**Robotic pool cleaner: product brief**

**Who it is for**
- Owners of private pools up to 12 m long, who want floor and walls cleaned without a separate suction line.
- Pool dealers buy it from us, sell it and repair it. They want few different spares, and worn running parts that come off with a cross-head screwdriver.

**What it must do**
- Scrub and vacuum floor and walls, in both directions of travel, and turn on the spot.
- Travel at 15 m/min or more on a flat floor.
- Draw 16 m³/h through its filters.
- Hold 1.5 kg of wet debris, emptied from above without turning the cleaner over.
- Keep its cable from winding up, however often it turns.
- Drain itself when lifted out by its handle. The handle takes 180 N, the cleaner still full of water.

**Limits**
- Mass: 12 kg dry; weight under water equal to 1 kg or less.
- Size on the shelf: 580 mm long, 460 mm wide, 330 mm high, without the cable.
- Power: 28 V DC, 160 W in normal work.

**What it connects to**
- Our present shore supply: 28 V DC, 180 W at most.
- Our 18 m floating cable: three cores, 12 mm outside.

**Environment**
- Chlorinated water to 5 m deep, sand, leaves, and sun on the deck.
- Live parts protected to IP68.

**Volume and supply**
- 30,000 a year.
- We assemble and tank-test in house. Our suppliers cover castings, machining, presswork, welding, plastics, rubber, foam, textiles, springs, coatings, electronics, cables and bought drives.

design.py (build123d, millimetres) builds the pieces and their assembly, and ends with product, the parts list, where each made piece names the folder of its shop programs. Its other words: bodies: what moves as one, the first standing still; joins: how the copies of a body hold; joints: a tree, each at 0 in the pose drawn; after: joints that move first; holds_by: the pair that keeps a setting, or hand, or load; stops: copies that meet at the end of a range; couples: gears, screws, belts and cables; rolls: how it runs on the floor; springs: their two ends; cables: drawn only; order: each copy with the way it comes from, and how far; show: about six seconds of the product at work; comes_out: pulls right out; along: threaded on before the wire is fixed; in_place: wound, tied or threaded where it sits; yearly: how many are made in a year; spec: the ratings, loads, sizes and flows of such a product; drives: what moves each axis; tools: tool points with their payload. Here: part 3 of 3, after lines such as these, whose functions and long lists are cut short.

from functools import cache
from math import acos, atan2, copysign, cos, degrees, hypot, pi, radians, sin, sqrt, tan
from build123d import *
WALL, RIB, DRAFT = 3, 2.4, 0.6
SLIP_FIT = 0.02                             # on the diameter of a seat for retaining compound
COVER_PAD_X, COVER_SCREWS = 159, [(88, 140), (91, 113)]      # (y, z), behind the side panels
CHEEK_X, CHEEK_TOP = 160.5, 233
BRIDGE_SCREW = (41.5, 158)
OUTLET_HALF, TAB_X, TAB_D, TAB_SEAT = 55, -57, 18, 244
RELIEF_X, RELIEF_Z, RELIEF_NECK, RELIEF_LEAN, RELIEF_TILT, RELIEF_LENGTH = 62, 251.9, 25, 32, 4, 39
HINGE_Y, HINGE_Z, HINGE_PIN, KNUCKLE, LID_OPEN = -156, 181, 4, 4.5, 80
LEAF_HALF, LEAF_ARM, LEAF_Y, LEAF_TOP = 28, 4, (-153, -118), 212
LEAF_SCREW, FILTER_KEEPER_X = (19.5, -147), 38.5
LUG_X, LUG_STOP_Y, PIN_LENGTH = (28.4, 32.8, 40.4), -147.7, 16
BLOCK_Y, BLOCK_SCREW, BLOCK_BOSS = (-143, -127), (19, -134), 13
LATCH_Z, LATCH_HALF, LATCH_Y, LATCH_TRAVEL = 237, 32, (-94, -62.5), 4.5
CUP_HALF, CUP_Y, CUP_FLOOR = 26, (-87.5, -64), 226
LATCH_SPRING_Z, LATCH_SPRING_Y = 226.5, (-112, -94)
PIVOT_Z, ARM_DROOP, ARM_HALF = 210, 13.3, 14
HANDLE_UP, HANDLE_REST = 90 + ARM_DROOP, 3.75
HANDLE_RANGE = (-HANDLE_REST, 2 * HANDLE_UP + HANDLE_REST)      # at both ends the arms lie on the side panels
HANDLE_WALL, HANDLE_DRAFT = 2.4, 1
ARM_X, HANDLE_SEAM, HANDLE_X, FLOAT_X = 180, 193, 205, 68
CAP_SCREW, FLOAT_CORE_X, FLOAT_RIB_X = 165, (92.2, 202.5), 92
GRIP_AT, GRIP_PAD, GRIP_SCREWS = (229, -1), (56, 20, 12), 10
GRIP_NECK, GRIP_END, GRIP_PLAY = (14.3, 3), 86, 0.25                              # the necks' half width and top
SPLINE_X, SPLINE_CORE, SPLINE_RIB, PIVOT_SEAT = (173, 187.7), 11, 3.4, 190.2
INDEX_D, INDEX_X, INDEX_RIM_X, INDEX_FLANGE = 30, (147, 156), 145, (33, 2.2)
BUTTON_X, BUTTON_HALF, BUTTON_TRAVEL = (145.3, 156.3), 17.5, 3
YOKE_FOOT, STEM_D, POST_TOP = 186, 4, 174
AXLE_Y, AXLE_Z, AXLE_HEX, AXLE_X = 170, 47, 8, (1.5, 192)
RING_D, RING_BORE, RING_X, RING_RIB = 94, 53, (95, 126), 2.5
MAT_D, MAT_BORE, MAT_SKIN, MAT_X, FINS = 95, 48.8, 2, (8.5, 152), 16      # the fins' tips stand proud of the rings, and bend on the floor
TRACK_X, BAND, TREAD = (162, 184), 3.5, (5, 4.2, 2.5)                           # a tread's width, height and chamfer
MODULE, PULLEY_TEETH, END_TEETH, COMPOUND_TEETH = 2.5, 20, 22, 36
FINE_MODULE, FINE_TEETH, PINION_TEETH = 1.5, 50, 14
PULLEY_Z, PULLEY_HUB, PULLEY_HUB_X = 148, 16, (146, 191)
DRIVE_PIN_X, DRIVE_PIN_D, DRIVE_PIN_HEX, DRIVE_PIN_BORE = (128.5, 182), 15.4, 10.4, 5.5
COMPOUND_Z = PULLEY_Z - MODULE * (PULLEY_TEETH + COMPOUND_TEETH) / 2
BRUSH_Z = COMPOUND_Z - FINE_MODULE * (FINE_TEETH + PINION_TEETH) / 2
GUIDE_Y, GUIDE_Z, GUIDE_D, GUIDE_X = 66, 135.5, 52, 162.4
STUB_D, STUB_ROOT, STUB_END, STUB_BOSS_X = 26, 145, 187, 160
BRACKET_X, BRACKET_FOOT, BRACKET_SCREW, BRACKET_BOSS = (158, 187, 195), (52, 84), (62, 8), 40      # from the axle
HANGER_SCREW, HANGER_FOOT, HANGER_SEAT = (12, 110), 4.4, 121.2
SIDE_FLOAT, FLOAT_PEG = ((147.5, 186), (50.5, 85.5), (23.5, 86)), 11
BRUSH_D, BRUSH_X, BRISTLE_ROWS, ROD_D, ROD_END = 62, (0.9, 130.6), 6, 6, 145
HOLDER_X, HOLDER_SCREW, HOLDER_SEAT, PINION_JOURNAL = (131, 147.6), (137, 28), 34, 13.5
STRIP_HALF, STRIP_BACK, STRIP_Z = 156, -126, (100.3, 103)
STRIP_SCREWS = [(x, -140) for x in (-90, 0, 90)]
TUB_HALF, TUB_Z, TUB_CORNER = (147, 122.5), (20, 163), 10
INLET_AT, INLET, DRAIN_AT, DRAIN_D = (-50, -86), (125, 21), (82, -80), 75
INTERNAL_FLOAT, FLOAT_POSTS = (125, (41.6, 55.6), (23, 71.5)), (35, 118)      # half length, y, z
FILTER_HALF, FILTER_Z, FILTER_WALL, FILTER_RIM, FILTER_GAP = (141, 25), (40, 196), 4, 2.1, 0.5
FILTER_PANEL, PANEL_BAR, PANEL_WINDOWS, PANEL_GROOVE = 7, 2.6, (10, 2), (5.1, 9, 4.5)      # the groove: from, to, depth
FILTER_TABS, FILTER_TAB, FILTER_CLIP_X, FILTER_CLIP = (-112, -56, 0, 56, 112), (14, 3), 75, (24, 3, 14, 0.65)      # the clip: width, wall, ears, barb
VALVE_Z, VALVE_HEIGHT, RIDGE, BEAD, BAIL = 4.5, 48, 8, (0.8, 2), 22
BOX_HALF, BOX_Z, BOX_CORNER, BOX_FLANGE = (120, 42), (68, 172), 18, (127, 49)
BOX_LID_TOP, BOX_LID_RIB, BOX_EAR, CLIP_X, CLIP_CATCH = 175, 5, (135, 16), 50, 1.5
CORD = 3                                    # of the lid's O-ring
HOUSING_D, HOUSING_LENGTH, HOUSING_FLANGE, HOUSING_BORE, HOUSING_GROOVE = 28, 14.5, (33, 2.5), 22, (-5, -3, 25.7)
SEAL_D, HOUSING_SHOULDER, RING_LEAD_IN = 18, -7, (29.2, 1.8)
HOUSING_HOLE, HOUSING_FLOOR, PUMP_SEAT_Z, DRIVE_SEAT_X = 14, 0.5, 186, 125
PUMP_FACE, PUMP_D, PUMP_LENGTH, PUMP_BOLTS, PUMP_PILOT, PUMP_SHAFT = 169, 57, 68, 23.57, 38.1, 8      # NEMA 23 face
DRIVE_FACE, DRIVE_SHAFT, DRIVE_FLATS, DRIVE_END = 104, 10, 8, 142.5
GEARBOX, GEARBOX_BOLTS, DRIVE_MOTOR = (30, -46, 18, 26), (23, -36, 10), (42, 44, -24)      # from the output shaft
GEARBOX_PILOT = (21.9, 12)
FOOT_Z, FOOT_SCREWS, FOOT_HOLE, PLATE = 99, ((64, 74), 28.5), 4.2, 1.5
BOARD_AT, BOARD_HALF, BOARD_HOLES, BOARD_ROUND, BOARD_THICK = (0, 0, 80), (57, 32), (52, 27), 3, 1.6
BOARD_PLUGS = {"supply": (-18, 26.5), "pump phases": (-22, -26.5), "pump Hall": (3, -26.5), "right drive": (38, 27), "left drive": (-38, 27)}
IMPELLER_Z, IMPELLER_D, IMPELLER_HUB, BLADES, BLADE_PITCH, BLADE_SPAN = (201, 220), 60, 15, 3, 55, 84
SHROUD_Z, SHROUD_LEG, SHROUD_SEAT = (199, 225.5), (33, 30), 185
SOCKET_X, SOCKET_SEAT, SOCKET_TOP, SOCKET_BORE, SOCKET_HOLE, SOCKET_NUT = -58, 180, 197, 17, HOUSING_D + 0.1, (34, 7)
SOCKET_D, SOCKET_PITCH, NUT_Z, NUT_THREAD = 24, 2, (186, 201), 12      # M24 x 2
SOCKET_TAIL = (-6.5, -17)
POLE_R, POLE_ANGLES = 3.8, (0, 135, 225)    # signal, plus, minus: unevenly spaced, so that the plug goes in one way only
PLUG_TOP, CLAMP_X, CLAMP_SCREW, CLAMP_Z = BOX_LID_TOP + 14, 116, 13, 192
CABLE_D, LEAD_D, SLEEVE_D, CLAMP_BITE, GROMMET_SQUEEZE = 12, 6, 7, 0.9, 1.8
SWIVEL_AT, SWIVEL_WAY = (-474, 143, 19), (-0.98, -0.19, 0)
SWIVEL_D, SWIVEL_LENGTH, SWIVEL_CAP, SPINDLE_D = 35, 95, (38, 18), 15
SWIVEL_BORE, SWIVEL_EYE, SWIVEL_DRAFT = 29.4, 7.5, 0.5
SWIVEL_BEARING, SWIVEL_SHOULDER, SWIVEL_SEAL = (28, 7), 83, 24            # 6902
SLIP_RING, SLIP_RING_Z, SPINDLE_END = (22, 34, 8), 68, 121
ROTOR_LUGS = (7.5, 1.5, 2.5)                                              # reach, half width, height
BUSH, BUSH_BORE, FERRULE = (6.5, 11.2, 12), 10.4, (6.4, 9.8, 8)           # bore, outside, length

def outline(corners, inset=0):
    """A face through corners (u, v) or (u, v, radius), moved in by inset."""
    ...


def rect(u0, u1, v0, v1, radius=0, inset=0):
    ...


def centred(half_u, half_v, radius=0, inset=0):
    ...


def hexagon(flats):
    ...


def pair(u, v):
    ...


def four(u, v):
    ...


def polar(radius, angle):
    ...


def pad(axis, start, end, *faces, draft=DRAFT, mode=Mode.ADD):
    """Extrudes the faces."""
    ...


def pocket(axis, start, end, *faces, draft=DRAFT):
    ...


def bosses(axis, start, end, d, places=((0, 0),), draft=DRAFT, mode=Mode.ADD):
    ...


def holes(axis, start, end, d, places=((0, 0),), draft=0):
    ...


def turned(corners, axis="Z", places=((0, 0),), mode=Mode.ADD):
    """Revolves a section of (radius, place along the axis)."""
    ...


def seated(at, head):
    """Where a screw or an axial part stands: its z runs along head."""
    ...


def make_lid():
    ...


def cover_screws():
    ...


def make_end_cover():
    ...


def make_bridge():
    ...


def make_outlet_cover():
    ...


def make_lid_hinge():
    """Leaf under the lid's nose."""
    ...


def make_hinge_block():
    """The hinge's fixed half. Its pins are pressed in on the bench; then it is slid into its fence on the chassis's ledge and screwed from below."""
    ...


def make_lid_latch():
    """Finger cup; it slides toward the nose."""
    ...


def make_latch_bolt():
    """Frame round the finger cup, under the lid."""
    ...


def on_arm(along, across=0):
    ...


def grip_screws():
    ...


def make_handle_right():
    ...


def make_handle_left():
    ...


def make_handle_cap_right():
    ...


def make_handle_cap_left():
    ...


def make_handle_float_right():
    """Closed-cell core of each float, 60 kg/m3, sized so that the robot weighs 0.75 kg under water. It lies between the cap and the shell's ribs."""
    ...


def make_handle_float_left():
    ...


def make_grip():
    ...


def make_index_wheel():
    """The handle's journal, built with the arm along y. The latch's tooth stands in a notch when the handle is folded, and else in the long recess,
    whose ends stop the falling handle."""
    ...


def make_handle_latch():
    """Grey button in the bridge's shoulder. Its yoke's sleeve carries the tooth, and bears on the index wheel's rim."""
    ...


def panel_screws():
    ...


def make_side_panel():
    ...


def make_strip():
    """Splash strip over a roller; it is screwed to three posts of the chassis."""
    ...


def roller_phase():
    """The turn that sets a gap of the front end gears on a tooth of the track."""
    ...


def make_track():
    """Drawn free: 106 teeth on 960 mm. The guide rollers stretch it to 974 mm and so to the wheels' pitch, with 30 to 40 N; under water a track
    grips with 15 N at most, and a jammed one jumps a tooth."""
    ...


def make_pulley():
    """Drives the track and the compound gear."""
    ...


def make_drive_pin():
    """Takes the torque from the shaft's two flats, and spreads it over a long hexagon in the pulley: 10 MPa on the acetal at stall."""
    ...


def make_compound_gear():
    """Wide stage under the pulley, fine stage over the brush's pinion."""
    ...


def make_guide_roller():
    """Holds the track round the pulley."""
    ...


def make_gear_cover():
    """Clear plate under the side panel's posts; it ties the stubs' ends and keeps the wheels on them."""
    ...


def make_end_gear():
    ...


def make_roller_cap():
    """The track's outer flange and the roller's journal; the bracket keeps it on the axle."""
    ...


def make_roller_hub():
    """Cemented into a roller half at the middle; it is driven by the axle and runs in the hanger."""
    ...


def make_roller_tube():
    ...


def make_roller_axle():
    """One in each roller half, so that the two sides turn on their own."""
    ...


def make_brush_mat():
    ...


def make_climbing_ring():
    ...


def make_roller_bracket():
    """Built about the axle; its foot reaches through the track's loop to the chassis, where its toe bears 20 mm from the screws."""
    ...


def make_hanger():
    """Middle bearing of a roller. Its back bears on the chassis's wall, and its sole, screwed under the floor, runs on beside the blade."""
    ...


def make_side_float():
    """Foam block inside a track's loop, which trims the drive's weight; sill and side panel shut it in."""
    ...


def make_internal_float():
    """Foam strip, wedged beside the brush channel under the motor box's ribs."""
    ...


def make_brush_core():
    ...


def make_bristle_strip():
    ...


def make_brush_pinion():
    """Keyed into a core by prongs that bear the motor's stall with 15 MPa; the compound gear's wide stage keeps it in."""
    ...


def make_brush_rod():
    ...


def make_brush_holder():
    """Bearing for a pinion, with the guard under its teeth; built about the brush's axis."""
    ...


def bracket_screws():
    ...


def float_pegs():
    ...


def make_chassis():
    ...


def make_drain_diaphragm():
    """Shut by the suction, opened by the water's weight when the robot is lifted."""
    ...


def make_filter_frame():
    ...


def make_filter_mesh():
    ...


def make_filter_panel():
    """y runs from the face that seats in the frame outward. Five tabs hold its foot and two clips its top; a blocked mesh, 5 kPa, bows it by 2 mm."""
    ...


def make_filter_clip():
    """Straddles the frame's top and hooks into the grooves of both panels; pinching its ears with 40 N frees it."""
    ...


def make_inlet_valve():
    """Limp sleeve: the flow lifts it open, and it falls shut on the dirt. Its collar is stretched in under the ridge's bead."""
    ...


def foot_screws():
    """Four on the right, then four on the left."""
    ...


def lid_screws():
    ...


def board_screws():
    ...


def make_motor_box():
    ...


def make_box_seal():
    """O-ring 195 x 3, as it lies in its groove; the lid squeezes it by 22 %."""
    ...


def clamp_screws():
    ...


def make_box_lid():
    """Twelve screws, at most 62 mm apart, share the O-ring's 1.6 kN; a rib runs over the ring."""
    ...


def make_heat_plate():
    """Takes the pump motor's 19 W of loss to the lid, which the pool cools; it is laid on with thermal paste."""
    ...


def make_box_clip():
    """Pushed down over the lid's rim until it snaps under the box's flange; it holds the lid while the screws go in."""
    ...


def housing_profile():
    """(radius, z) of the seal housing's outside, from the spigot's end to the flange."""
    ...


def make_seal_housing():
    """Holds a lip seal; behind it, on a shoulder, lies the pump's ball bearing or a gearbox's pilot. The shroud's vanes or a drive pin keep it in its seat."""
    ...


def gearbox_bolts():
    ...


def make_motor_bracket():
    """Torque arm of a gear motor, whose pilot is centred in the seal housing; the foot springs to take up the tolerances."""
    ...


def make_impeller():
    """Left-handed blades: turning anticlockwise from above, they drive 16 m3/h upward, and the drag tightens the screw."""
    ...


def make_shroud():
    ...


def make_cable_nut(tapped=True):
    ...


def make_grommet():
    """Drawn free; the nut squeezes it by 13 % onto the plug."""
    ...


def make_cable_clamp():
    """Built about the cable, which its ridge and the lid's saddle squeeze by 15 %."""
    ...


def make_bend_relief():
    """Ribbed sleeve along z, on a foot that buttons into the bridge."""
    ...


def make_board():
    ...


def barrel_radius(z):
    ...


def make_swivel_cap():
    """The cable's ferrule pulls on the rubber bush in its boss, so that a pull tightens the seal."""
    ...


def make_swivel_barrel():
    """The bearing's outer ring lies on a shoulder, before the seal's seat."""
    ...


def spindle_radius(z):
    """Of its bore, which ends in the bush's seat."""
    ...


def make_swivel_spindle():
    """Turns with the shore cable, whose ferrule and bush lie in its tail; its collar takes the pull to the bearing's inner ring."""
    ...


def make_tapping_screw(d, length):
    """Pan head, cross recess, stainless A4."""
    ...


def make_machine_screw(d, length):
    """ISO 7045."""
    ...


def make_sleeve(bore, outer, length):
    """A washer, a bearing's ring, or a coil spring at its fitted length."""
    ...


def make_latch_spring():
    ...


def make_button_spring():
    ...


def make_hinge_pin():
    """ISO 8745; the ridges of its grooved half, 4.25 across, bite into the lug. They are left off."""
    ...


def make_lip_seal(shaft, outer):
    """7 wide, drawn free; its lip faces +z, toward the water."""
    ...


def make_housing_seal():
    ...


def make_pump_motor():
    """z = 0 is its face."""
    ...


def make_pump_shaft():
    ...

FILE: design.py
def make_drive_motor():
    """Spur gearbox and motor with its driver; z = 0 is the gearbox's face, the output shaft on the z axis."""
    (half, low, high, deep), (d, length, drop) = GEARBOX, DRIVE_MOTOR
    with BuildPart() as motor:
        pad("Z", -deep, 0, rect(-half, half, low, high, 6), draft=0)
        bosses("Z", -deep - length, -deep, d, [(0, drop)], draft=0)
        bosses("Z", 0, GEARBOX_PILOT[1], GEARBOX_PILOT[0], draft=0)
        chamfer(motor.edges().sort_by(Axis.Z)[-1], 0.5)
        holes("Z", 0, -10, 4, [(y, z - PULLEY_Z) for y, z in gearbox_bolts()])
        holes("Z", -deep + 4, GEARBOX_PILOT[1], DRIVE_SHAFT + 0.06)
    return motor.part


def make_drive_shaft():
    end = DRIVE_END - DRIVE_FACE
    with BuildPart() as shaft:
        bosses("Z", -GEARBOX[3] + 4.1, end, DRIVE_SHAFT, draft=0)
        chamfer(shaft.edges().sort_by(Axis.Z)[-1], 0.5)
        pocket("Z", DRIVE_PIN_X[0] - DRIVE_FACE - 0.5, end, *(rect(s * DRIVE_FLATS / 2, s * 9, -9, 9) for s in (1, -1)), draft=0)
    return shaft.part


def poles():
    return [polar(POLE_R, angle) for angle in POLE_ANGLES]


def make_socket():
    """Three poles in a body that is threaded at both ends, with the spigot and groove of a seal housing; z = 0 is under its flange."""
    floor, top, r = BOX_LID_TOP - SOCKET_SEAT, SOCKET_TOP - SOCKET_SEAT, HOUSING_D / 2
    shoulder, tail = SOCKET_TAIL
    with BuildPart() as socket:
        turned([(0, tail), (SOCKET_D / 2, tail), (SOCKET_D / 2, shoulder), (r - 0.5, shoulder), (r, shoulder + 1), *housing_profile()[2:], (SOCKET_D / 2, HOUSING_FLANGE[1]),
                (SOCKET_D / 2, top), (SOCKET_BORE / 2 + 0.25, top), (SOCKET_BORE / 2, floor + 2), (0, floor + 2)])
        bosses("Z", floor + 2, floor + 8, 2.4, poles(), draft=0)
    return socket.part


def make_socket_nut():
    flats, height = SOCKET_NUT
    with BuildPart() as nut:
        pad("Z", 0, height, hexagon(flats), draft=0)
        holes("Z", 0, height, SOCKET_D)
    return nut.part


def make_plug():
    with BuildPart() as plug:
        pad("Z", 2, PLUG_TOP - BOX_LID_TOP, outline([(*polar(12, 120 * k), 4) for k in range(3)]), draft=0)
        holes("Z", 2, 9, 2.36, poles())
    return plug.part


def make_swivel_grommet():
    """Drawn free; cable and seat squeeze its wall by a quarter."""
    return make_sleeve(*BUSH)


def make_cable_ferrule():
    """As it is crimped on the cable's sheath."""
    return make_sleeve(*FERRULE)


def make_slip_ring():
    d, length, rotor = SLIP_RING
    with BuildPart() as case:
        flange = barrel_radius(SLIP_RING_Z) - SLIP_FIT
        turned([(0, -length), (d / 2, -length), (d / 2, -4), (flange, -4), (flange, 0), (rotor / 2 + 0.08, 0), (rotor / 2 + 0.08, -length + 6), (0, -length + 6)])
    return case.part


def make_slip_ring_rotor():
    """The spindle turns it by its two lugs."""
    with BuildPart() as rotor:
        bosses("Z", -SLIP_RING[1] + 6.1, 0.3, SLIP_RING[2] + 0.1, draft=0)
        bosses("Z", 0.3, 6, 2 * spindle_radius(SLIP_RING_Z + 0.3) - 0.1, draft=SWIVEL_DRAFT)
        pad("Z", 0.3, 0.3 + ROTOR_LUGS[2], centred(*ROTOR_LUGS[:2]), draft=0)
    return rotor.part


# ---------------------------------------------------------------- places
# The robot is the same turned end for end, so most pieces come as a copy for the front (or right) and one for the rear (or left).
TURNS = [Location(), Rot(0, 0, 180)]
ACROSS = Plane.YZ.location
UP, DOWN, RIGHT, LEFT, FRONT, REAR = (0, 0, 1), (0, 0, -1), (1, 0, 0), (-1, 0, 0), (0, -1, 0), (0, 1, 0)
PIVOT = Pos(0, 0, PIVOT_Z)
PUMP_GLAND, DRIVE_GLANDS = Pos(0, 0, PUMP_SEAT_Z), [turn * Pos(DRIVE_SEAT_X, 0, PULLEY_Z) * ACROSS for turn in TURNS]
SOCKET = Pos(SOCKET_X, 0, SOCKET_SEAT)
SWIVEL = seated(SWIVEL_AT, SWIVEL_WAY)
RELIEF = Pos(RELIEF_X, 0, RELIEF_Z) * Rot(0, -RELIEF_LEAN, 0)
SEAL_Z = HOUSING_FLOOR - 7


def both(place=Location()):
    return [turn * place for turn in TURNS]


def wheels(*centres):
    """On the right side, then on the left."""
    return [turn * Pos(0, y, z) * ACROSS for turn in TURNS for y, z in centres]


def roller_halves(x=0):
    """Front right, front left, rear left, rear right."""
    return [roller * half * ACROSS * Pos(0, 0, x) for roller in both(Pos(0, -AXLE_Y, AXLE_Z) * Rot(roller_phase(), 0, 0)) for half in TURNS]


def side_screws(x, places):
    return [turn * seated((x, y, z), RIGHT) for turn in TURNS for y, z in places]


def upright(z, places, head=UP):
    return [seated((x, y, z), head) for x, y in places]


def filters(place=Location()):
    return both(Pos(0, INLET_AT[1], FILTER_Z[0]) * place)


def filter_sides():
    return [frame * side * Pos(0, FILTER_HALF[1] - FILTER_PANEL, 0) for frame in filters() for side in TURNS]


def handle_screws(x, places):
    return [seated((s * x, y, PIVOT_Z + z), (s, 0, 0)) for s in (1, -1) for y, z in places]


def copies(piece, places):
    return [place * piece for place in places]


if __name__ == "__main__":
    screw, thin_screw, short_screw = make_tapping_screw(4.2, 13), make_tapping_screw(3.5, 13), make_tapping_screw(3.5, 9.5)
    assembly = Compound(children=[
        Location() * make_chassis(),  # Chassis-1
        *copies(make_drain_diaphragm(), both(Pos(*DRAIN_AT, TUB_Z[0]))),  # Drain diaphragm
        Location() * make_bridge(),  # Bridge-1
        *copies(screw, side_screws(CHEEK_X, pair(*BRIDGE_SCREW))),  # Bridge screw
        Location() * make_outlet_cover(),  # Outlet cover-1
        Pos(TAB_X, 0, TAB_SEAT + 2.5) * short_screw,  # Outlet screw-1
        RELIEF * make_bend_relief(),  # Bend relief-1
        *copies(make_end_cover(), both()),  # End cover
        *copies(thin_screw, [turn * seated((s * COVER_PAD_X, y, z), (s, 0, 0)) for turn in TURNS for s in (1, -1) for y, z in cover_screws()]),  # Cover screw
        *copies(make_strip(), both()),  # Strip
        *copies(thin_screw, [turn * at for turn in TURNS for at in upright(STRIP_Z[0], STRIP_SCREWS, DOWN)]),  # Strip screw
        *copies(make_lid(), both()),  # Lid
        *copies(make_lid_hinge(), both()),  # Lid hinge
        *copies(thin_screw, [turn * at for turn in TURNS for at in upright(LEAF_TOP - WALL, pair(*LEAF_SCREW), DOWN)]),  # Hinge screw
        *copies(make_hinge_block(), both()),  # Hinge block
        *copies(thin_screw, [turn * at for turn in TURNS for at in upright(TUB_Z[1] - WALL, pair(*BLOCK_SCREW), DOWN)]),  # Block screw
        *copies(make_hinge_pin(), [turn * seated((s * LUG_X[2], HINGE_Y, HINGE_Z), (-s, 0, 0)) for turn in TURNS for s in (1, -1)]),  # Hinge pin
        *copies(make_lid_latch(), both()),  # Lid latch
        *copies(make_latch_bolt(), both()),  # Latch bolt
        *copies(make_latch_spring(), both(seated((0, LATCH_SPRING_Y[0], LATCH_SPRING_Z), REAR))),  # Latch spring
        PIVOT * make_handle_right(),  # Handle right-1
        PIVOT * make_handle_left(),  # Handle left-1
        PIVOT * make_handle_cap_right(),  # Handle cap right-1
        PIVOT * make_handle_cap_left(),  # Handle cap left-1
        PIVOT * make_handle_float_right(),  # Handle float right-1
        PIVOT * make_handle_float_left(),  # Handle float left-1
        PIVOT * Pos(0, *on_arm(*GRIP_AT)) * Rot(-ARM_DROOP, 0, 0) * make_grip(),  # Grip-1
        *copies(screw, handle_screws(GRIP_END + HANDLE_WALL, grip_screws())),  # Grip screw
        *copies(make_tapping_screw(4.2, 16), handle_screws(PIVOT_SEAT + 2.5, [(0, 0)])),  # Pivot screw
        *copies(short_screw, handle_screws(HANDLE_SEAM + 2.5, [on_arm(CAP_SCREW)])),  # Cap screw
        *copies(make_index_wheel(), [at * Rot(0, 0, -s * HANDLE_UP) for at, s in zip(wheels((0, PIVOT_Z)), (1, -1))]),  # Index wheel
        *copies(make_handle_latch(), both()),  # Handle latch
        *copies(make_button_spring(), both(Pos(sum(INDEX_X) / 2, 0, POST_TOP))),  # Button spring
        *copies(make_side_panel(), both()),  # Side panel
        *copies(screw, side_screws(STUB_BOSS_X + WALL, panel_screws()[0])),  # Upper panel screw
        *copies(screw, side_screws(BRACKET_X[2] + WALL, panel_screws()[1])),  # Lower panel screw
        *copies(make_gear_cover(), both()),  # Gear cover
        *copies(make_track(), both(Pos(TRACK_X[0], 0, 0) * ACROSS)),  # Track
        *copies(make_pulley(), wheels((0, PULLEY_Z))),  # Pulley
        *copies(make_drive_pin(), wheels((0, PULLEY_Z))),  # Drive pin
        *copies(make_guide_roller(), wheels(*pair(GUIDE_Y, GUIDE_Z))),  # Guide roller
        *copies(make_compound_gear(), wheels((0, COMPOUND_Z))),  # Compound gear
        *copies(make_side_float(), [at * Pos(0, 0, SIDE_FLOAT[0][0]) for at in wheels(*float_pegs())]),  # Side float
        *copies(make_internal_float(), both(Pos(0, sum(INTERNAL_FLOAT[1]) / 2, sum(INTERNAL_FLOAT[2]) / 2) * ACROSS)),  # Internal float
        *copies(make_roller_bracket(), [turn * Pos(0, -AXLE_Y, AXLE_Z) * Rot(0, flip, 0) for turn in TURNS for flip in (0, 180)]),  # Roller bracket
        *copies(screw, side_screws(BRACKET_X[0] + WALL, bracket_screws())),  # Bracket screw
        *copies(make_hanger(), both()),  # Hanger
        *copies(thin_screw, [turn * at for turn in TURNS for at in upright(TUB_Z[0] - HANGER_FOOT, pair(HANGER_SCREW[0], -HANGER_SCREW[1]), DOWN)]),  # Hanger screw
        *copies(make_roller_axle(), roller_halves(AXLE_X[0])),  # Roller axle
        *copies(make_roller_hub(), roller_halves()),  # Roller hub
        *copies(make_roller_tube(), roller_halves(MAT_X[0])),  # Roller tube
        *copies(make_brush_mat(), [at * Rot(0, 0, k * 180 / FINS) for k, at in enumerate(roller_halves())]),  # Brush mat
        *copies(make_climbing_ring(), roller_halves(RING_X[0])),  # Climbing ring
        *copies(make_end_gear(), roller_halves()),  # End gear
        *copies(make_roller_cap(), roller_halves()),  # Roller cap
        Pos(0, 0, BRUSH_Z) * ACROSS * make_brush_rod(),  # Brush rod-1
        Pos(-0.8, 0, BRUSH_Z) * ACROSS * make_sleeve(6.4, 12, 1.6),  # Brush washer-1
        *copies(make_brush_core(), [at * Pos(0, 0, BRUSH_X[0]) for at in wheels((0, BRUSH_Z))]),  # Brush core
        *copies(make_bristle_strip(), [at * Pos(0, 0, BRUSH_X[0] + 0.5) * Rot(0, 0, 360 * k / BRISTLE_ROWS) for at in wheels((0, BRUSH_Z)) for k in range(BRISTLE_ROWS)]),  # Bristle strip
        *copies(make_brush_pinion(), wheels((0, BRUSH_Z))),  # Brush pinion
        *copies(make_brush_holder(), both(Pos(0, 0, BRUSH_Z))),  # Brush holder
        *copies(thin_screw, upright(HOLDER_SEAT - WALL, four(*HOLDER_SCREW), DOWN)),  # Holder screw
        *copies(make_filter_frame(), filters()),  # Filter frame
        *copies(make_inlet_valve(), filters(Pos(INLET_AT[0], 0, VALVE_Z))),  # Inlet valve
        *copies(make_filter_panel(), filter_sides()),  # Filter panel
        *copies(make_filter_mesh(), filter_sides()),  # Filter mesh
        *copies(make_filter_clip(), [frame * Pos(s * FILTER_CLIP_X, 0, 0) for frame in filters() for s in (1, -1)]),  # Filter clip
        Location() * make_motor_box(),  # Motor box-1

        *copies(screw, upright(BOX_Z[0] + WALL, four(*BOX_EAR))),  # Box screw
        Pos(0, 0, BOX_Z[1] - 0.78 * CORD + CORD / 2 - 0.3) * make_box_seal(),  # Box seal-1
        Location() * make_box_lid(),  # Box lid-1
        *copies(thin_screw, upright(BOX_LID_TOP + 1.5, lid_screws())),  # Box lid screw
        *copies(make_box_clip(), [turn * Pos(x, 0, 0) for turn in TURNS for x in (CLIP_X, -CLIP_X)]),  # Box clip
        *copies(make_seal_housing(), [PUMP_GLAND, *DRIVE_GLANDS]),  # Seal housing
        *copies(make_housing_seal(), [at * Pos(0, 0, sum(HOUSING_GROOVE[:2]) / 2) for at in (PUMP_GLAND, *DRIVE_GLANDS, SOCKET)]),  # Housing seal
        PUMP_GLAND * Pos(0, 0, SEAL_Z) * make_lip_seal(PUMP_SHAFT, SEAL_D),  # Pump seal-1
        PUMP_GLAND * Pos(0, 0, HOUSING_SHOULDER - 7) * make_sleeve(12.6, HOUSING_BORE, 7),  # Pump bearing outer-1
        PUMP_GLAND * Pos(0, 0, HOUSING_SHOULDER - 7) * make_sleeve(PUMP_SHAFT, 12.5, 7),  # Pump bearing inner-1
        Location() * make_heat_plate(),  # Heat plate-1
        Pos(0, 0, PUMP_FACE) * make_pump_motor(),  # Pump motor-1
        Pos(0, 0, PUMP_FACE) * make_pump_shaft(),  # Pump shaft-1
        *copies(make_tapping_screw(4.2, 19), upright(PUMP_FACE - 6, four(PUMP_BOLTS, PUMP_BOLTS), DOWN)),  # Pump screw
        Location() * make_impeller(),  # Impeller-1
        Pos(0, 0, IMPELLER_Z[1]) * make_machine_screw(3, 10),  # Impeller screw-1
        Location() * make_shroud(),  # Shroud-1
        *copies(short_screw, upright(SHROUD_SEAT + 2.5, four(*SHROUD_LEG))),  # Shroud screw
        *copies(make_lip_seal(DRIVE_SHAFT, SEAL_D), [at * Pos(0, 0, SEAL_Z) for at in DRIVE_GLANDS]),  # Drive seal
        *copies(make_drive_motor(), both(Pos(DRIVE_FACE, 0, PULLEY_Z) * ACROSS)),  # Drive motor
        *copies(make_drive_shaft(), both(Pos(DRIVE_FACE, 0, PULLEY_Z) * ACROSS)),  # Drive shaft
        *copies(make_motor_bracket(), both()),  # Motor bracket
        *copies(make_machine_screw(4, 8), side_screws(DRIVE_FACE + PLATE, gearbox_bolts())),  # Gearbox screw
        *copies(short_screw, upright(FOOT_Z + PLATE, foot_screws())),  # Foot screw
        Pos(*BOARD_AT) * make_board(),  # Board-1
        *copies(make_tapping_screw(2.9, 9.5), upright(BOARD_AT[2] + BOARD_THICK, board_screws())),  # Board screw
        SOCKET * make_socket(),  # Socket-1
        Pos(SOCKET_X, 0, BOX_Z[1] - SOCKET_NUT[1]) * make_socket_nut(),  # Socket nut-1
        Pos(SOCKET_X, 0, BOX_LID_TOP) * make_plug(),  # Plug-1
        Pos(SOCKET_X, 0, PLUG_TOP) * make_grommet(),  # Grommet-1
        Pos(SOCKET_X, 0, NUT_Z[0]) * make_cable_nut(),  # Cable nut-1
        Pos(CLAMP_X, 0, CLAMP_Z) * make_cable_clamp(),  # Cable clamp-1
        *copies(short_screw, upright(CLAMP_Z + 2.5, clamp_screws())),  # Clamp screw
        SWIVEL * make_swivel_cap(),  # Swivel cap-1
        *copies(make_swivel_grommet(), [SWIVEL * Pos(0, 0, z) for z in (WALL, SPINDLE_END - WALL - BUSH[2])]),  # Swivel grommet
        *copies(make_cable_ferrule(), [SWIVEL * Pos(0, 0, z) for z in (WALL + BUSH[2], SPINDLE_END - WALL - BUSH[2] - FERRULE[2])]),  # Cable ferrule
        SWIVEL * make_swivel_barrel(),  # Swivel barrel-1
        SWIVEL * make_swivel_spindle(),  # Swivel spindle-1
        SWIVEL * Pos(0, 0, SWIVEL_LENGTH - 10) * make_lip_seal(SPINDLE_D, SWIVEL_SEAL),  # Swivel seal-1
        SWIVEL * Pos(0, 0, SWIVEL_SHOULDER - SWIVEL_BEARING[1]) * make_sleeve(19.3, *SWIVEL_BEARING),  # Swivel bearing outer-1
        SWIVEL * Pos(0, 0, SWIVEL_SHOULDER - SWIVEL_BEARING[1]) * make_sleeve(SPINDLE_D, 19.2, SWIVEL_BEARING[1]),  # Swivel bearing inner-1
        SWIVEL * Pos(0, 0, SLIP_RING_Z) * make_slip_ring(),  # Slip ring-1
        SWIVEL * Pos(0, 0, SLIP_RING_Z) * make_slip_ring_rotor(),  # Slip ring rotor-1
    ])


# ---------------------------------------------------------------- product
def made(name, material, finish, **more):
    return {name: {"folder": name.lower().replace(" ", "_"), "material": material, "finish": finish, **more}}


def tapping(size, *names):
    return {name: {"bought": f"TAPPING {size}", "material": "stainless steel 316", "finish": "stainless steel"} for name in names}


def n(name, *numbers):
    return [f"{name}-{k}" for k in numbers]


def every(name, count):
    return n(name, *range(1, count + 1))


def put(names, way=None, travel=30):
    return {"put": [names] if isinstance(names, str) else names, **({"from": way, "travel": travel} if way else {})}


def from_sides(name, each, travel):
    return [put(n(name, *range(1 + k * each, 1 + (k + 1) * each)), way, travel) for k, way in enumerate((RIGHT, LEFT))]


def hinge(name, at, axis, on="frame", **more):
    return {"name": name, "type": "hinge", "on": on, "moves": name, "at": at, "axis": axis, **more}


def thread(male, d, pitch, start, end):
    return {"male": male, "d": d, "pitch": pitch, "from": start, "to": end}


def point(place, x, y, z):
    return tuple((place * Pos(x, y, z)).position)


def lead(d, finish, *way, on="frame"):
    return {"d": d, "finish": finish, "through": [[on, at, heading] for at, heading in way]}


def plug_at(name):
    return BOARD_AT[0] + BOARD_PLUGS[name][0], BOARD_PLUGS[name][1], BOARD_AT[2] + BOARD_THICK


BLUE, WHITE, CREAM, GREY, BLACK = "#7f9ce6 plastic", "#eeeee4 plastic", "#e9e4cf plastic", "#b4b7b2 plastic", "#17181a plastic"
ACETAL = "acetal (POM)"
PUMP = "brushless motor 57 mm, 24 V 90 W, 3000 rpm, 0.29 N m, with Hall sensors"
GEAR_MOTOR = "brushless spur gear motor 24 V 25 W, 50:1, 70 rpm, 3 N m, with built-in driver"
SLIP = "capsule slip ring 22 mm, 3 ways, 10 A"
ENDS = (("front", 1, 1), ("rear", 2, -1))      # name, number of the copy, and the sign that turns the front's places into its own
SIDES = (("right", 1, 1), ("left", 2, -1))
GUIDES = [("right rear guide", 1, 1), ("right front guide", 1, -1), ("left front guide", -1, -1), ("left rear guide", -1, 1)]
ROLLERS = [("front right roller", 1, -1), ("front left roller", -1, -1), ("rear left roller", -1, 1), ("rear right roller", 1, 1)]
ROLLER_PIECES = ("Roller hub", "Roller tube", "Brush mat", "Climbing ring", "Roller axle", "End gear", "Roller cap")
LEAD_Y = 33.5      # the service loops lie between the motors and the box's walls
TRACK_MIDDLE = sum(TRACK_X) / 2
DOWN_RELIEF = (sin(radians(RELIEF_LEAN)), 0, -cos(radians(RELIEF_LEAN)))
FROM_SWIVEL = tuple(-v for v in SWIVEL_WAY)


def roller_steps(k, name, way):
    steps = [put(f"Roller hub-{k}"), *(put(f"{piece}-{k}", way, 200) for piece in ROLLER_PIECES[1:])]
    return [{"group": name, "steps": steps}, put(f"@{name}", way, 200)]


def brush_steps():
    steps = [put("Brush rod-1"), put("Brush washer-1", RIGHT, 160)]
    for k, way in ((1, RIGHT), (2, LEFT)):
        steps += [put(f"Brush core-{k}", way, 160), put(n("Bristle strip", *range((k - 1) * BRISTLE_ROWS + 1, k * BRISTLE_ROWS + 1)), way, 160),
                  put(f"Brush holder-{k}", way, 40), put(f"Brush pinion-{k}", way, 50)]
    return steps


def filter_steps(k, s):
    tabs = FILTER_HALF[1] - FILTER_PANEL + FILTER_TAB[1] / 2
    steps = [put(f"Filter frame-{k}"), {"put": [f"Inlet valve-{k}"], "path": [[0, 0, 15], [0, -50 * s, 0]]}]
    for side, way in ((2 * k - 1, (0, s, 0)), (2 * k, (0, -s, 0))):
        steps += [{"group": f"filter panel {side}", "steps": [put(f"Filter panel-{side}"), put(f"Filter mesh-{side}", tuple(-v for v in way), 10)]},
                  {"put": [f"@filter panel {side}"], "path": [[0, 0, 2.4], [0, 30 * way[1], 0]],
                   "turn": {"at": (0, s * INLET_AT[1] + way[1] * tabs, FILTER_Z[0] + FILTER_RIM), "axis": (-way[1], 0, 0), "angle": 4}}]
    return steps + [put(n("Filter clip", 2 * k - 1, 2 * k), UP)]


def lid_steps(k, s):
    pins = [put(f"Hinge pin-{2 * k - 1 + i}", (s * side, 0, 0)) for i, side in enumerate((1, -1))]
    return [put(f"Lid-{k}"), put(f"Lid latch-{k}", UP), put(f"Latch bolt-{k}", DOWN), put(f"Latch spring-{k}", DOWN),
            {"group": f"hinge {k}", "steps": [put(f"Hinge block-{k}"), put(f"Lid hinge-{k}", UP), *pins]},
            put(f"@hinge {k}", DOWN, 60), put(n("Hinge screw", 2 * k - 1, 2 * k), DOWN, 60)]


def gland_steps(k, seal, inward):
    return [put(f"Seal housing-{k}"), put(seal, inward), put(f"Housing seal-{k}", inward)]


def gear_motor_steps(side, k, s):
    out, numbers = (s, 0, 0), range(4 * k - 3, 4 * k + 1)
    return [{"group": f"{side} gland", "steps": gland_steps(k + 1, f"Drive seal-{k}", (-s, 0, 0))}, put(f"@{side} gland", out),
            {"group": f"{side} gear motor", "steps": [put([f"Drive motor-{k}", f"Drive shaft-{k}"]), put(f"Motor bracket-{k}", out, 50), put(n("Gearbox screw", *numbers), out)]},
            {"put": [f"@{side} gear motor"], "path": [[-32 * s, 0, 0], [0, 0, 110]]}, put(n("Foot screw", *numbers), UP, 110)]


MOTOR_UNIT = [
    put("Motor box-1"), put("Board-1", UP, 110), put(every("Board screw", 4), UP, 110),
    *[step for side in SIDES for step in gear_motor_steps(*side)], put("Box seal-1", UP),
    {"group": "pump", "steps": [
        put("Box lid-1"),
        {"group": "pump gland", "steps": [*gland_steps(1, "Pump seal-1", DOWN), put(["Pump bearing outer-1", "Pump bearing inner-1"], DOWN)]}, put("@pump gland", UP),
        {"group": "socket", "steps": [put("Socket-1"), put("Housing seal-4", DOWN)]}, put("@socket", UP, 40), put("Socket nut-1", DOWN),
        put("Heat plate-1", DOWN), put(["Pump motor-1", "Pump shaft-1"], DOWN, 70), put(every("Pump screw", 4), DOWN, 80)]},
    put("@pump", UP, 90), put(every("Box clip", 4), UP), put(every("Box lid screw", 12), UP),
    put("Shroud-1", UP, 50), put(every("Shroud screw", 4), UP, 60), put("Impeller-1", UP), put("Impeller screw-1", UP),
    put("Plug-1", UP, 40), put("Grommet-1", UP), put("Cable nut-1", UP), put("Cable clamp-1", UP), put(every("Clamp screw", 2), UP)]

product = {
    "name": "Robotic pool cleaner",
    "yearly": 30000,
    "pieces": {
        **made("Chassis", "ABS", CREAM), **made("Drain diaphragm", "rubber EPDM", "black rubber"),
        **made("Bridge", "ASA", BLUE), **made("Outlet cover", "ASA", BLUE), **made("Bend relief", "rubber EPDM", "black rubber"),
        **made("End cover", "ASA", WHITE), **made("Lid", "ASA", WHITE), **made("Strip", "PP", GREY),
        **made("Hinge block", "ABS", CREAM),
        **made("Lid hinge", ACETAL, WHITE), **made("Lid latch", ACETAL, "#8f9a94 plastic"), **made("Latch bolt", ACETAL, "#8f9a94 plastic"),
        **made("Latch spring", "stainless steel 304", "stainless steel"), **made("Button spring", "stainless steel 304", "stainless steel"),
        **made("Handle right", "ASA", BLUE), **made("Handle left", "ASA", BLUE), **made("Handle cap right", "ASA", BLUE), **made("Handle cap left", "ASA", BLUE),
        **made("Handle float right", "foam", "white foam"), **made("Handle float left", "foam", "white foam"), **made("Grip", "ASA", BLUE),
        **made("Index wheel", "PBT-GF30", WHITE), **made("Handle latch", "PBT-GF30", "#9aa5a3 plastic"),
        **made("Side panel", "ASA", BLUE), **made("Gear cover", "PC", "clear"), **made("Track", "TPU", "#bfc2bd plastic"),
        **made("Pulley", ACETAL, WHITE), **made("Guide roller", ACETAL, WHITE), **made("Compound gear", ACETAL, CREAM), **made("Side float", "foam", "white foam"),
        **made("Drive pin", "stainless steel 316", "stainless steel"), **made("Internal float", "foam", "white foam"),
        **made("Roller bracket", "ABS", CREAM), **made("Hanger", "PP", GREY), **made("Roller axle", "stainless steel 316", "stainless steel"),
        **made("Roller hub", "ABS", WHITE), **made("Roller tube", "PVC", WHITE), **made("Brush mat", "rubber EPDM", "#b4b7b2 rubber"),
        **made("Climbing ring", "foam", "#eeeedd foam"), **made("End gear", ACETAL, WHITE), **made("Roller cap", ACETAL, WHITE),
        **made("Brush rod", "stainless steel 316", "stainless steel"), **made("Brush core", "ABS", WHITE), **made("Bristle strip", "TPE", "#d9dcdc plastic"),
        **made("Brush pinion", ACETAL, WHITE), **made("Brush holder", "ABS", WHITE),
        **made("Filter frame", "ABS", CREAM), **made("Filter panel", "PP-GF30", BLACK), **made("Filter mesh", "fabric", "#e6e8e8 fabric"),
        **made("Filter clip", ACETAL, WHITE), **made("Inlet valve", "rubber EPDM", "#c8cccc rubber"),
        **made("Motor box", "PP-GF30", BLACK), **made("Box lid", "PP-GF30", BLACK), **made("Box clip", ACETAL, WHITE),
        **made("Cable nut", ACETAL, CREAM, threads=[thread(False, SOCKET_D, SOCKET_PITCH, (0, 0, 0), (0, 0, NUT_THREAD))]),
        **made("Seal housing", "brass C360", "brass"),
        **made("Motor bracket", "galvanised steel DX51D", "zinc steel"), **made("Heat plate", "aluminium 5052-H32", "aluminium"),
        **made("Impeller", "PP-GF30", BLACK), **made("Shroud", "ABS", CREAM), **made("Grommet", "rubber EPDM", "black rubber"),
        **made("Cable clamp", ACETAL, "#e8d21c plastic"), **made("Board", "FR4", "green"),
        **made("Swivel cap", "ASA", WHITE), **made("Swivel barrel", "ASA", WHITE), **made("Swivel spindle", ACETAL, WHITE),
        **tapping("4.2x19", "Pump screw"), **tapping("4.2x16", "Pivot screw"),
        **tapping("4.2x13", "Bridge screw", "Grip screw", "Upper panel screw", "Lower panel screw", "Bracket screw", "Box screw"),
        **tapping("3.5x13", "Box lid screw", "Cover screw", "Strip screw", "Hinge screw", "Block screw", "Hanger screw", "Holder screw"),
        **tapping("3.5x9.5", "Outlet screw", "Cap screw", "Shroud screw", "Foot screw", "Clamp screw"), **tapping("2.9x9.5", "Board screw"),
        # both machine screws come with a locking patch on the thread
        "Gearbox screw": {"bought": "ISO7045 M4x8"},
        "Impeller screw": {"bought": "ISO7045 M3x10", "material": "stainless steel 316", "finish": "stainless steel"},
        "Hinge pin": {"bought": f"grooved pin {HINGE_PIN} x {PIN_LENGTH}, half-length taper grooves, A4, ISO 8745", "material": "stainless steel 316", "finish": "stainless steel"},
        "Brush washer": {"bought": "NYLON M6"},
        "Box seal": {"bought": "O-ring 195 x 3, EPDM", "material": "rubber EPDM", "finish": "black rubber"},
        "Housing seal": {"bought": "O-ring 25.5 x 1.5, EPDM", "material": "rubber EPDM", "finish": "black rubber"},
        **{f"{name} seal": {"bought": f"rotary shaft seal {size}, double lip, FKM", "material": "rubber FKM", "finish": "black rubber"}
           for name, size in (("Pump", "8 x 18 x 7"), ("Drive", "10 x 18 x 7"), ("Swivel", "15 x 24 x 7"))},
        **{f"{name} bearing {ring}": {"bought": f"BEARING {size}"} for name, size in (("Pump", 608), ("Swivel", 6902)) for ring in ("outer", "inner")},
        "Pump motor": {"bought": PUMP, "finish": "zinc steel", "material": "steel", "grams": 850},
        "Pump shaft": {"bought": PUMP, "finish": "stainless steel", "material": "stainless steel 316", "grams": 44,
                       "threads": [thread(False, 3, 0.5, (0, 0, IMPELLER_Z[1] - WALL - PUMP_FACE), (0, 0, IMPELLER_Z[1] - WALL - PUMP_FACE - 10))]},
        "Drive motor": {"bought": GEAR_MOTOR, "finish": "zinc steel", "material": "steel", "grams": 850,
                        "threads": [thread(False, 4, 0.7, (y, z - PULLEY_Z, 0), (y, z - PULLEY_Z, -10)) for y, z in gearbox_bolts()]},
        "Drive shaft": {"bought": GEAR_MOTOR, "finish": "stainless steel", "material": "stainless steel 316", "grams": 36},
        "Socket": {"bought": "polarised three-pole panel socket with leads, M24 x 2, 10 A, IP68", "material": "PBT-GF30", "finish": BLACK, "grams": 14,
                   "threads": [thread(True, SOCKET_D, SOCKET_PITCH, (0, 0, SOCKET_TOP - SOCKET_SEAT), (0, 0, HOUSING_FLANGE[1])),
                               thread(True, SOCKET_D, SOCKET_PITCH, (0, 0, SOCKET_TAIL[1]), (0, 0, SOCKET_TAIL[0]))]},
        "Socket nut": {"bought": "lock nut M24 x 2, 34 across flats", "material": "PBT-GF30", "finish": BLACK,
                       "threads": [thread(False, SOCKET_D, SOCKET_PITCH, (0, 0, 0), (0, 0, SOCKET_NUT[1]))]},
        "Plug": {"bought": "polarised triangular three-pole plug, 10 A", "material": "PBT-GF30", "finish": BLACK, "grams": 5},
        "Swivel grommet": {"bought": "cable gland sealing bush 6.5 x 11.2 x 12, EPDM", "material": "rubber EPDM", "finish": "black rubber"},
        "Cable ferrule": {"bought": "crimp ferrule for a 7 mm cable, 8 long, A4", "material": "stainless steel 316", "finish": "stainless steel"},
        "Slip ring": {"bought": SLIP, "material": "PC", "finish": BLACK, "grams": 24},
        "Slip ring rotor": {"bought": SLIP, "material": "PC", "finish": BLACK, "grams": 6},
    },
    "bodies": {
        "frame": ["Chassis-1"],
        **{f"{side} drive": [f"Drive shaft-{k}", f"Drive pin-{k}", f"Pulley-{k}"] for side, k, s in SIDES},
        "impeller": ["Pump shaft-1", "Pump bearing inner-1", "Impeller-1", "Impeller screw-1"],
        **{name: [f"{piece}-{k + 1}" for piece in ROLLER_PIECES] for k, (name, _, _) in enumerate(ROLLERS)},
        **{name: [f"Guide roller-{k + 1}"] for k, (name, _, _) in enumerate(GUIDES)},
        **{f"{side} compound": [f"Compound gear-{k}"] for side, k, s in SIDES},
        # rod and washer float between the two halves, and are counted with the right one
        **{f"{side} brush": [f"Brush core-{k}", f"Brush pinion-{k}", *n("Bristle strip", *range((k - 1) * BRISTLE_ROWS + 1, k * BRISTLE_ROWS + 1))]
           + (["Brush rod-1", "Brush washer-1"] if k == 1 else []) for side, k, s in SIDES},
        "handle": ["Handle right-1", "Handle left-1", "Handle cap right-1", "Handle cap left-1", "Handle float right-1", "Handle float left-1", "Grip-1",
                   *every("Grip screw", 4), *every("Pivot screw", 2), *every("Cap screw", 2), *every("Index wheel", 2)],
        **{f"{side} button": [f"Handle latch-{k}"] for side, k, s in SIDES},
        **{f"{end} lid": [f"Lid-{k}", f"Lid hinge-{k}", f"Latch spring-{k}", *n("Hinge screw", 2 * k - 1, 2 * k)] for end, k, s in ENDS},
        **{f"{end} latch": [f"Lid latch-{k}", f"Latch bolt-{k}"] for end, k, s in ENDS},
        **{f"{end} filter": [f"Filter frame-{k}", f"Inlet valve-{k}", *(f"Filter {piece}-{i}" for piece in ("panel", "mesh", "clip") for i in (2 * k - 1, 2 * k))]
           for end, k, s in ENDS},
        "swivel": ["Swivel spindle-1", "Slip ring rotor-1", "Swivel bearing inner-1", "Swivel grommet-2", "Cable ferrule-2"],
    },
    "joins": [
        *[[f"Hinge pin-{k}", f"Hinge block-{(k + 1) // 2}", "press"] for k in range(1, 5)],
        *[[f"Side float-{k}", "Chassis-1", "press"] for k in range(1, 5)],
        *[[f"Drive pin-{k}", f"Pulley-{k}", "press"] for k in (1, 2)],
        *[[f"Drain diaphragm-{k}", "Chassis-1", "snap"] for k in (1, 2)],
        ["Bend relief-1", "Bridge-1", "snap"], ["Outlet cover-1", "Bridge-1", "snap"],
        *[[f"Latch bolt-{k}", f"Lid latch-{k}", "snap"] for k in (1, 2)],
        *[[f"{name}-{k}", f"{to}-{k}", how] for k in range(1, 5)
          for name, to, how in (("Roller hub", "Roller tube", "glue"), ("Brush mat", "Roller tube", "press"), ("Climbing ring", "Brush mat", "press"))],
        *[[f"Roller cap-{k}", f"Roller axle-{k}", "press"] for k in range(1, 5)],
        *[[f"Bristle strip-{k + 1}", f"Brush core-{k // BRISTLE_ROWS + 1}", "press"] for k in range(2 * BRISTLE_ROWS)],
        *[[f"Brush pinion-{k}", f"Brush core-{k}", "press"] for k in (1, 2)],
        *[[f"Inlet valve-{k}", f"Filter frame-{k}", "snap"] for k in (1, 2)],
        *[[f"Filter clip-{k}", f"Filter panel-{i}", "snap"] for pair_of in ((1, 2), (3, 4)) for k in pair_of for i in pair_of],
        *[[f"Filter panel-{k}", f"Filter mesh-{k}", "overmould"] for k in range(1, 5)],
        *[[f"Box clip-{k}", "Motor box-1", "snap"] for k in range(1, 5)],
        ["Seal housing-1", "Box lid-1", "press"], *[[f"Seal housing-{k}", "Motor box-1", "press"] for k in (2, 3)], ["Plug-1", "Socket-1", "press"],
        *[[f"Drive seal-{k}", f"Seal housing-{k + 1}", "press"] for k in (1, 2)],
        ["Pump seal-1", "Seal housing-1", "press"], ["Pump bearing outer-1", "Seal housing-1", "press"],
        ["Pump bearing inner-1", "Pump shaft-1", "glue"],      # a slip fit with retaining compound, so that no force passes the balls
        # the cap is welded by ultrasound; its energy director is left off
        ["Swivel cap-1", "Swivel barrel-1", "weld"], ["Swivel seal-1", "Swivel barrel-1", "press"], ["Slip ring-1", "Swivel barrel-1", "glue"],
        ["Swivel grommet-1", "Swivel cap-1", "press"], ["Swivel grommet-2", "Swivel spindle-1", "press"],
        ["Swivel bearing outer-1", "Swivel barrel-1", "press"], ["Swivel bearing inner-1", "Swivel spindle-1", "press"],
    ],
    "joints": [
        *[hinge(f"{side} drive", (s * TRACK_MIDDLE, 0, PULLEY_Z), RIGHT) for side, k, s in SIDES],
        hinge("impeller", (0, 0, IMPELLER_Z[0]), UP),
        *[hinge(name, (sx * sum(RING_X) / 2, sy * AXLE_Y, AXLE_Z), RIGHT) for name, sx, sy in ROLLERS],
        *[hinge(name, (sx * TRACK_MIDDLE, sy * GUIDE_Y, GUIDE_Z), RIGHT) for name, sx, sy in GUIDES],
        *[hinge(f"{side} compound", (s * TRACK_MIDDLE, 0, COMPOUND_Z), RIGHT) for side, k, s in SIDES],
        *[hinge(f"{side} brush", (s * HOLDER_SCREW[0], 0, BRUSH_Z), RIGHT) for side, k, s in SIDES],
        *[{"name": f"{side} button", "type": "slide", "on": "frame", "moves": f"{side} button", "at": (s * sum(INDEX_X) / 2, 0, CHEEK_TOP), "axis": DOWN,
           "range": [0, BUTTON_TRAVEL]} for side, k, s in SIDES],
        hinge("handle", (0, 0, PIVOT_Z), RIGHT, range=list(HANDLE_RANGE), after={"right button": BUTTON_TRAVEL, "left button": BUTTON_TRAVEL},
              holds_by=["Handle latch-1", "Index wheel-1"]),
        *[hinge(f"{end} lid", (0, s * HINGE_Y, HINGE_Z), (s, 0, 0), range=[0, LID_OPEN], after={f"{end} latch": LATCH_TRAVEL}) for end, k, s in ENDS],
        *[{"name": f"{end} latch", "type": "slide", "on": f"{end} lid", "moves": f"{end} latch", "at": (0, s * CUP_Y[1], LATCH_Z), "axis": (0, -s, 0),
           "range": [0, LATCH_TRAVEL]} for end, k, s in ENDS],
        # with its lid shut, a filter is kept on its inlet by the lid's two ribs
        *[{"name": f"{end} filter", "type": "slide", "on": "frame", "moves": f"{end} filter", "at": (0, s * INLET_AT[1], FILTER_Z[0]), "axis": UP,
           "range": [0, 130], "comes_out": True, "holds_by": "hand", "after": {f"{end} latch": LATCH_TRAVEL, f"{end} lid": LID_OPEN}} for end, k, s in ENDS],
        hinge("swivel", SWIVEL_AT, SWIVEL_WAY),
    ],
    "stops": [
        *[{"joint": "handle", "at": at, "between": ["Handle right-1", "Side panel-1"]} for at in HANDLE_RANGE],
        *[{"joint": f"{end} lid", "at": at, "between": [f"Lid-{k}", other]} for end, k, s in ENDS for at, other in ((0, "Bridge-1"), (LID_OPEN, f"Hinge block-{k}"))],
        *[{"joint": f"{end} latch", "at": at, "between": [f"Lid latch-{k}", f"Lid-{k}"]} for end, k, s in ENDS for at in (0, LATCH_TRAVEL)],
        *[{"joint": f"{side} button", "at": at, "between": [f"Handle latch-{k}", other]} for side, k, s in SIDES
          for at, other in ((0, f"Index wheel-{k}"), (BUTTON_TRAVEL, "Chassis-1"))],
        *[{"joint": f"{end} filter", "at": 0, "between": [f"Filter frame-{k}", "Chassis-1"]} for end, k, s in ENDS],
    ],
    "couples": [
        *[{"follows": name, "drive": f"{side} drive", "between": [f"End gear-{i + 1}", f"Pulley-{k}"], "belt": f"Track-{k}"}
          for i, (name, sx, sy) in enumerate(ROLLERS) for side, k, s in SIDES if s == sx],
        *[{"follows": name, "drive": "right drive" if sx > 0 else "left drive", "between": [f"Guide roller-{k + 1}", f"Pulley-{k // 2 + 1}"],
           "belt": f"Track-{k // 2 + 1}", "crossed": True} for k, (name, sx, sy) in enumerate(GUIDES)],
        *[{"follows": f"{side} compound", "drive": f"{side} drive", "ratio": -PULLEY_TEETH / COMPOUND_TEETH,
           "between": [f"Compound gear-{k}", f"Pulley-{k}"]} for side, k, s in SIDES],
        *[{"follows": f"{side} brush", "drive": f"{side} compound", "ratio": -FINE_TEETH / PINION_TEETH,
           "between": [f"Brush pinion-{k}", f"Compound gear-{k}"]} for side, k, s in SIDES],
    ],
    # Each track has its own motor and drives its two roller halves and its half of the middle brush, so the robot turns on the spot.
    "rolls": {"along": FRONT, "wheels": [[name, f"Climbing ring-{k + 1}"] for k, (name, _, _) in enumerate(ROLLERS)], "driven_by": "front right roller"},
    "drives": [
        *[{"joint": f"{side} drive", "by": [f"Drive motor-{k}", f"Drive shaft-{k}"], "rated": 3, "peak": 6, "speed": 420} for side, k, s in SIDES],
        {"joint": "impeller", "by": ["Pump motor-1", "Pump shaft-1"], "rated": 0.29, "peak": 0.6, "speed": 18000},
    ],
    "tools": [{"on": "Filter frame-1", "at": (0, INLET_AT[1], FILTER_Z[0] + 30), "payload_kg": 0.75},
              {"on": "Filter frame-2", "at": (0, -INLET_AT[1], FILTER_Z[0] + 30), "payload_kg": 0.75}],
    "springs": [
        *[{"copy": f"Latch spring-{k}", "from": [f"{end} lid", (0, s * LATCH_SPRING_Y[0], LATCH_SPRING_Z)],
           "to": [f"{end} latch", (0, s * LATCH_SPRING_Y[1], LATCH_SPRING_Z)]} for end, k, s in ENDS],
        *[{"copy": f"Button spring-{k}", "from": ["frame", (s * sum(INDEX_X) / 2, 0, POST_TOP)],
           "to": [f"{side} button", (s * sum(INDEX_X) / 2, 0, YOKE_FOOT)]} for side, k, s in SIDES],
    ],
    # Rail +28V: from the shore supply (180 W, 6.4 A, a cabinet of its own with the on/off switch and the earth-leakage trip) by the 18 m floating
    #   cable (two cores of 1.5 mm2 and a signal core), the swivel's slip ring, plug and socket to J1, behind the 8 A fuse F1.
    # Rails +5V (U1, 55 mA: controller U3 and Hall sensors) and +3V3 (U2, 2 mA: tilt sensor U4).
    # Pump motor, 4 A (8 A peak): bridge Q1 to Q12 (35 A, each leg interlocked), phases on J2, Hall sensors on J3; its shunt tells a full filter or dry running.
    # Gear motors, 0.6 A each at work (1.3 A rated, 2.6 A peak), with their own drivers: +28V, ground, speed, direction, enable and tacho on J4 (right)
    #   and J5 (left). There is no brake, and no stop button on the robot.
    # The three leads from the box's lid are 250 mm long or more, so that they are plugged with the lid standing beside the box.
    "cables": [
        lead(SLEEVE_D, "black rubber", (point(SWIVEL, 0, 0, SLIP_RING_Z + 6), SWIVEL_WAY), (point(SWIVEL, 0, 0, SPINDLE_END + 20), SWIVEL_WAY), on="swivel"),
        lead(SLEEVE_D, "black rubber", (point(SWIVEL, 0, 0, SLIP_RING_Z - SLIP_RING[1]), FROM_SWIVEL), (SWIVEL_AT, FROM_SWIVEL), ((-382, 148, 27), (1, -0.05, 0.15))),
        lead(CABLE_D, "#4f76b8 rubber", ((-382, 148, 27), (1, -0.05, 0.15)), ((-325, 128, 50), (0.7, -0.45, 0.55)), ((-258, 50, 152), (0.45, -0.45, 0.77)),
             ((-200, 9, 234), (0.75, -0.2, 0.63)), ((-95, 0, 284), (1, 0, 0.25)), ((-20, 0, 297), (1, 0, 0.05)),
             (point(RELIEF, 0, 0, RELIEF_LENGTH), DOWN_RELIEF), (point(RELIEF, 0, 0, -12), DOWN_RELIEF), ((CLAMP_X - 3, 0, CLAMP_Z), RIGHT), ((CLAMP_X + 7, 0, CLAMP_Z), RIGHT)),
        lead(LEAD_D, "#27386b rubber", ((CLAMP_X + 7, 0, CLAMP_Z), RIGHT), ((143, 21, CLAMP_Z), REAR), ((123, 42, CLAMP_Z), LEFT), ((45, 42, 184), LEFT),
             ((-45, 42, 184), LEFT), ((-85, 42, 186), LEFT), ((-108, 22, 203), (0, -0.8, 0.6)), ((-88, 0, 221.5), RIGHT), ((SOCKET_X - 18.5, 0, 221.5), RIGHT),
             ((SOCKET_X, 0, 203), DOWN), ((SOCKET_X, 0, PLUG_TOP), DOWN)),
        lead(5, "red rubber", ((SOCKET_X, 0, SOCKET_SEAT + SOCKET_TAIL[1]), DOWN), ((SOCKET_X, 16.5, 147), REAR), ((-41, LEAD_Y, 147), RIGHT), ((42, LEAD_Y, 147), RIGHT),
             ((60, LEAD_Y, 129), DOWN), ((42, LEAD_Y, 111), LEFT), ((0, LEAD_Y, 111), LEFT), ((*plug_at("supply")[:2], 93), DOWN), (plug_at("supply"), DOWN)),
        lead(5, "yellow rubber", ((PUMP_D / 2 + 3, 0, 156), RIGHT), ((48, -17, 156), FRONT), ((31, -LEAD_Y, 156), LEFT), ((-54, -LEAD_Y, 156), LEFT),
             ((-75, -LEAD_Y, 134), DOWN), ((-54, -LEAD_Y, 113), RIGHT), ((-40, -LEAD_Y, 113), RIGHT), ((*plug_at("pump phases")[:2], 95), DOWN), (plug_at("pump phases"), DOWN)),
        lead(3, "grey rubber", ((PUMP_D / 2 + 3, 0, 149), RIGHT), ((48, -17, 149), FRONT), ((31, -LEAD_Y, 149), LEFT), ((-45, -LEAD_Y, 149), LEFT),
             ((-58, -LEAD_Y, 136), DOWN), ((-45, -LEAD_Y, 123), RIGHT), ((-10, -LEAD_Y, 123), RIGHT), ((3, -LEAD_Y, 108), DOWN), (plug_at("pump Hall"), DOWN)),
        *[lead(4, "yellow rubber", ((42 * s, 15, 109), (0, 0.7, -0.7)), (plug_at(f"{side} drive"), DOWN)) for side, k, s in SIDES],
    ],
    "order": [
        put("Chassis-1"), put(every("Drain diaphragm", 2), DOWN), put(every("Internal float", 2), UP, 150),
        {"group": "motor unit", "steps": MOTOR_UNIT}, put("@motor unit", UP, 130), put(every("Box screw", 4), UP, 130),
        {"group": "middle brush", "steps": brush_steps()}, put("@middle brush", DOWN, 60), put(every("Holder screw", 4), DOWN),
        *[step for end, k, s in ENDS for step in ({"group": f"{end} filter", "steps": filter_steps(k, s)}, put(f"@{end} filter", UP, 200))],
        put(every("Button spring", 2), UP),
        {"group": "bridge", "steps": [put("Bridge-1"), put(every("Handle latch", 2), DOWN, 90), put("Index wheel-1", LEFT, 45), put("Index wheel-2", RIGHT, 45)]},
        put("@bridge", UP, 100), *from_sides("Bridge screw", 2, 40),
        *[step for end, k, s in ENDS for step in (
            {"group": f"{end} lid", "steps": lid_steps(k, s)}, put(f"@{end} lid", (0, -s, 0), 150), put(n("Block screw", 2 * k - 1, 2 * k), DOWN, 150),
            put(f"End cover-{k}", (0, -s, -tan(radians(DRAFT))), 120),
            put(n("Cover screw", 4 * k - 3, 4 * k - 2), (s, 0, 0), 40), put(n("Cover screw", 4 * k - 1, 4 * k), (-s, 0, 0), 40),
            put(f"Strip-{k}", DOWN, 100), put(n("Strip screw", 3 * k - 2, 3 * k - 1, 3 * k), DOWN, 100),
            put(f"Hanger-{k}", DOWN, 60), put(n("Hanger screw", 2 * k - 1, 2 * k), DOWN))],
        *[step for k, (name, sx, sy) in enumerate(ROLLERS) for step in roller_steps(k + 1, name, (sx, 0, 0))],
        *from_sides("Compound gear", 1, 50),
        *[step for side, k, s in SIDES for step in (
            {"group": f"{side} pulley", "steps": [put(f"Pulley-{k}"), put(f"Drive pin-{k}", (-s, 0, 0), 50)]}, put(f"@{side} pulley", (s, 0, 0), 70))],
        {"put": ["Track-1"], "in_place": "wound"}, {"put": ["Track-2"], "in_place": "wound"},
        put(n("Roller bracket", 1, 4), RIGHT, 50), put(n("Roller bracket", 2, 3), LEFT, 50), *from_sides("Bracket screw", 4, 50), *from_sides("Side float", 2, 50),
        put("Outlet cover-1", UP, 40), put("Outlet screw-1", UP), put("Bend relief-1", UP),
        *from_sides("Guide roller", 2, 40), *from_sides("Gear cover", 1, 20), *from_sides("Side panel", 1, 60),
        *from_sides("Upper panel screw", 2, 60), *from_sides("Lower panel screw", 2, 30),
        put("Handle right-1", RIGHT, 150), put("Grip-1", LEFT, 40), put("Handle left-1", LEFT, 150), *from_sides("Grip screw", 2, 140),
        put("Handle float right-1", RIGHT, 140), put("Handle float left-1", LEFT, 140), put("Handle cap right-1", RIGHT), put("Handle cap left-1", LEFT),
        *from_sides("Pivot screw", 1, 40), *from_sides("Cap screw", 1, 30),
        {"group": "swivel", "steps": [
            put("Swivel barrel-1"), put("Swivel seal-1", FROM_SWIVEL, 100),
            {"group": "spindle", "steps": [put("Swivel spindle-1"), put(["Swivel bearing outer-1", "Swivel bearing inner-1"], SWIVEL_WAY, 50),
                                           put("Swivel grommet-2", FROM_SWIVEL, 60), put("Cable ferrule-2", FROM_SWIVEL, 60)]},
            put("@spindle", FROM_SWIVEL, 130), put(["Slip ring-1", "Slip ring rotor-1"], FROM_SWIVEL, 100),
            {"group": "cap", "steps": [put("Swivel cap-1"), put("Swivel grommet-1", SWIVEL_WAY), put("Cable ferrule-1", SWIVEL_WAY)]}, put("@cap", FROM_SWIVEL)]},
        put("@swivel", UP),
    ],
    "show": [
        {"move": {"right button": BUTTON_TRAVEL, "left button": BUTTON_TRAVEL}, "seconds": 0.2},
        {"move": {"handle": HANDLE_UP}, "seconds": 0.8},
        {"move": {"right button": 0, "left button": 0}, "seconds": 0.2},
        {"move": {"right drive": 400, "left drive": 400, "impeller": 4320, "swivel": 90}, "seconds": 1.8, "steady": True},
        {"move": {"right drive": 0, "left drive": 0, "impeller": 8640, "swivel": 0}, "seconds": 1.8, "steady": True},
        {"move": {"front latch": LATCH_TRAVEL}, "seconds": 0.2},
        {"move": {"front lid": LID_OPEN}, "seconds": 0.7},
        {"move": {"front filter": 110}, "seconds": 0.7},
    ],
    # IP68 holds for the motor box and the swivel; the rest of the robot floods
    "spec": {"grams": 10000, "volts": 28, "watts": 160, "ip": 68, "loads": [{"on": "Grip-1", "newtons": 180, "way": (0, *on_arm(1))}]},
}
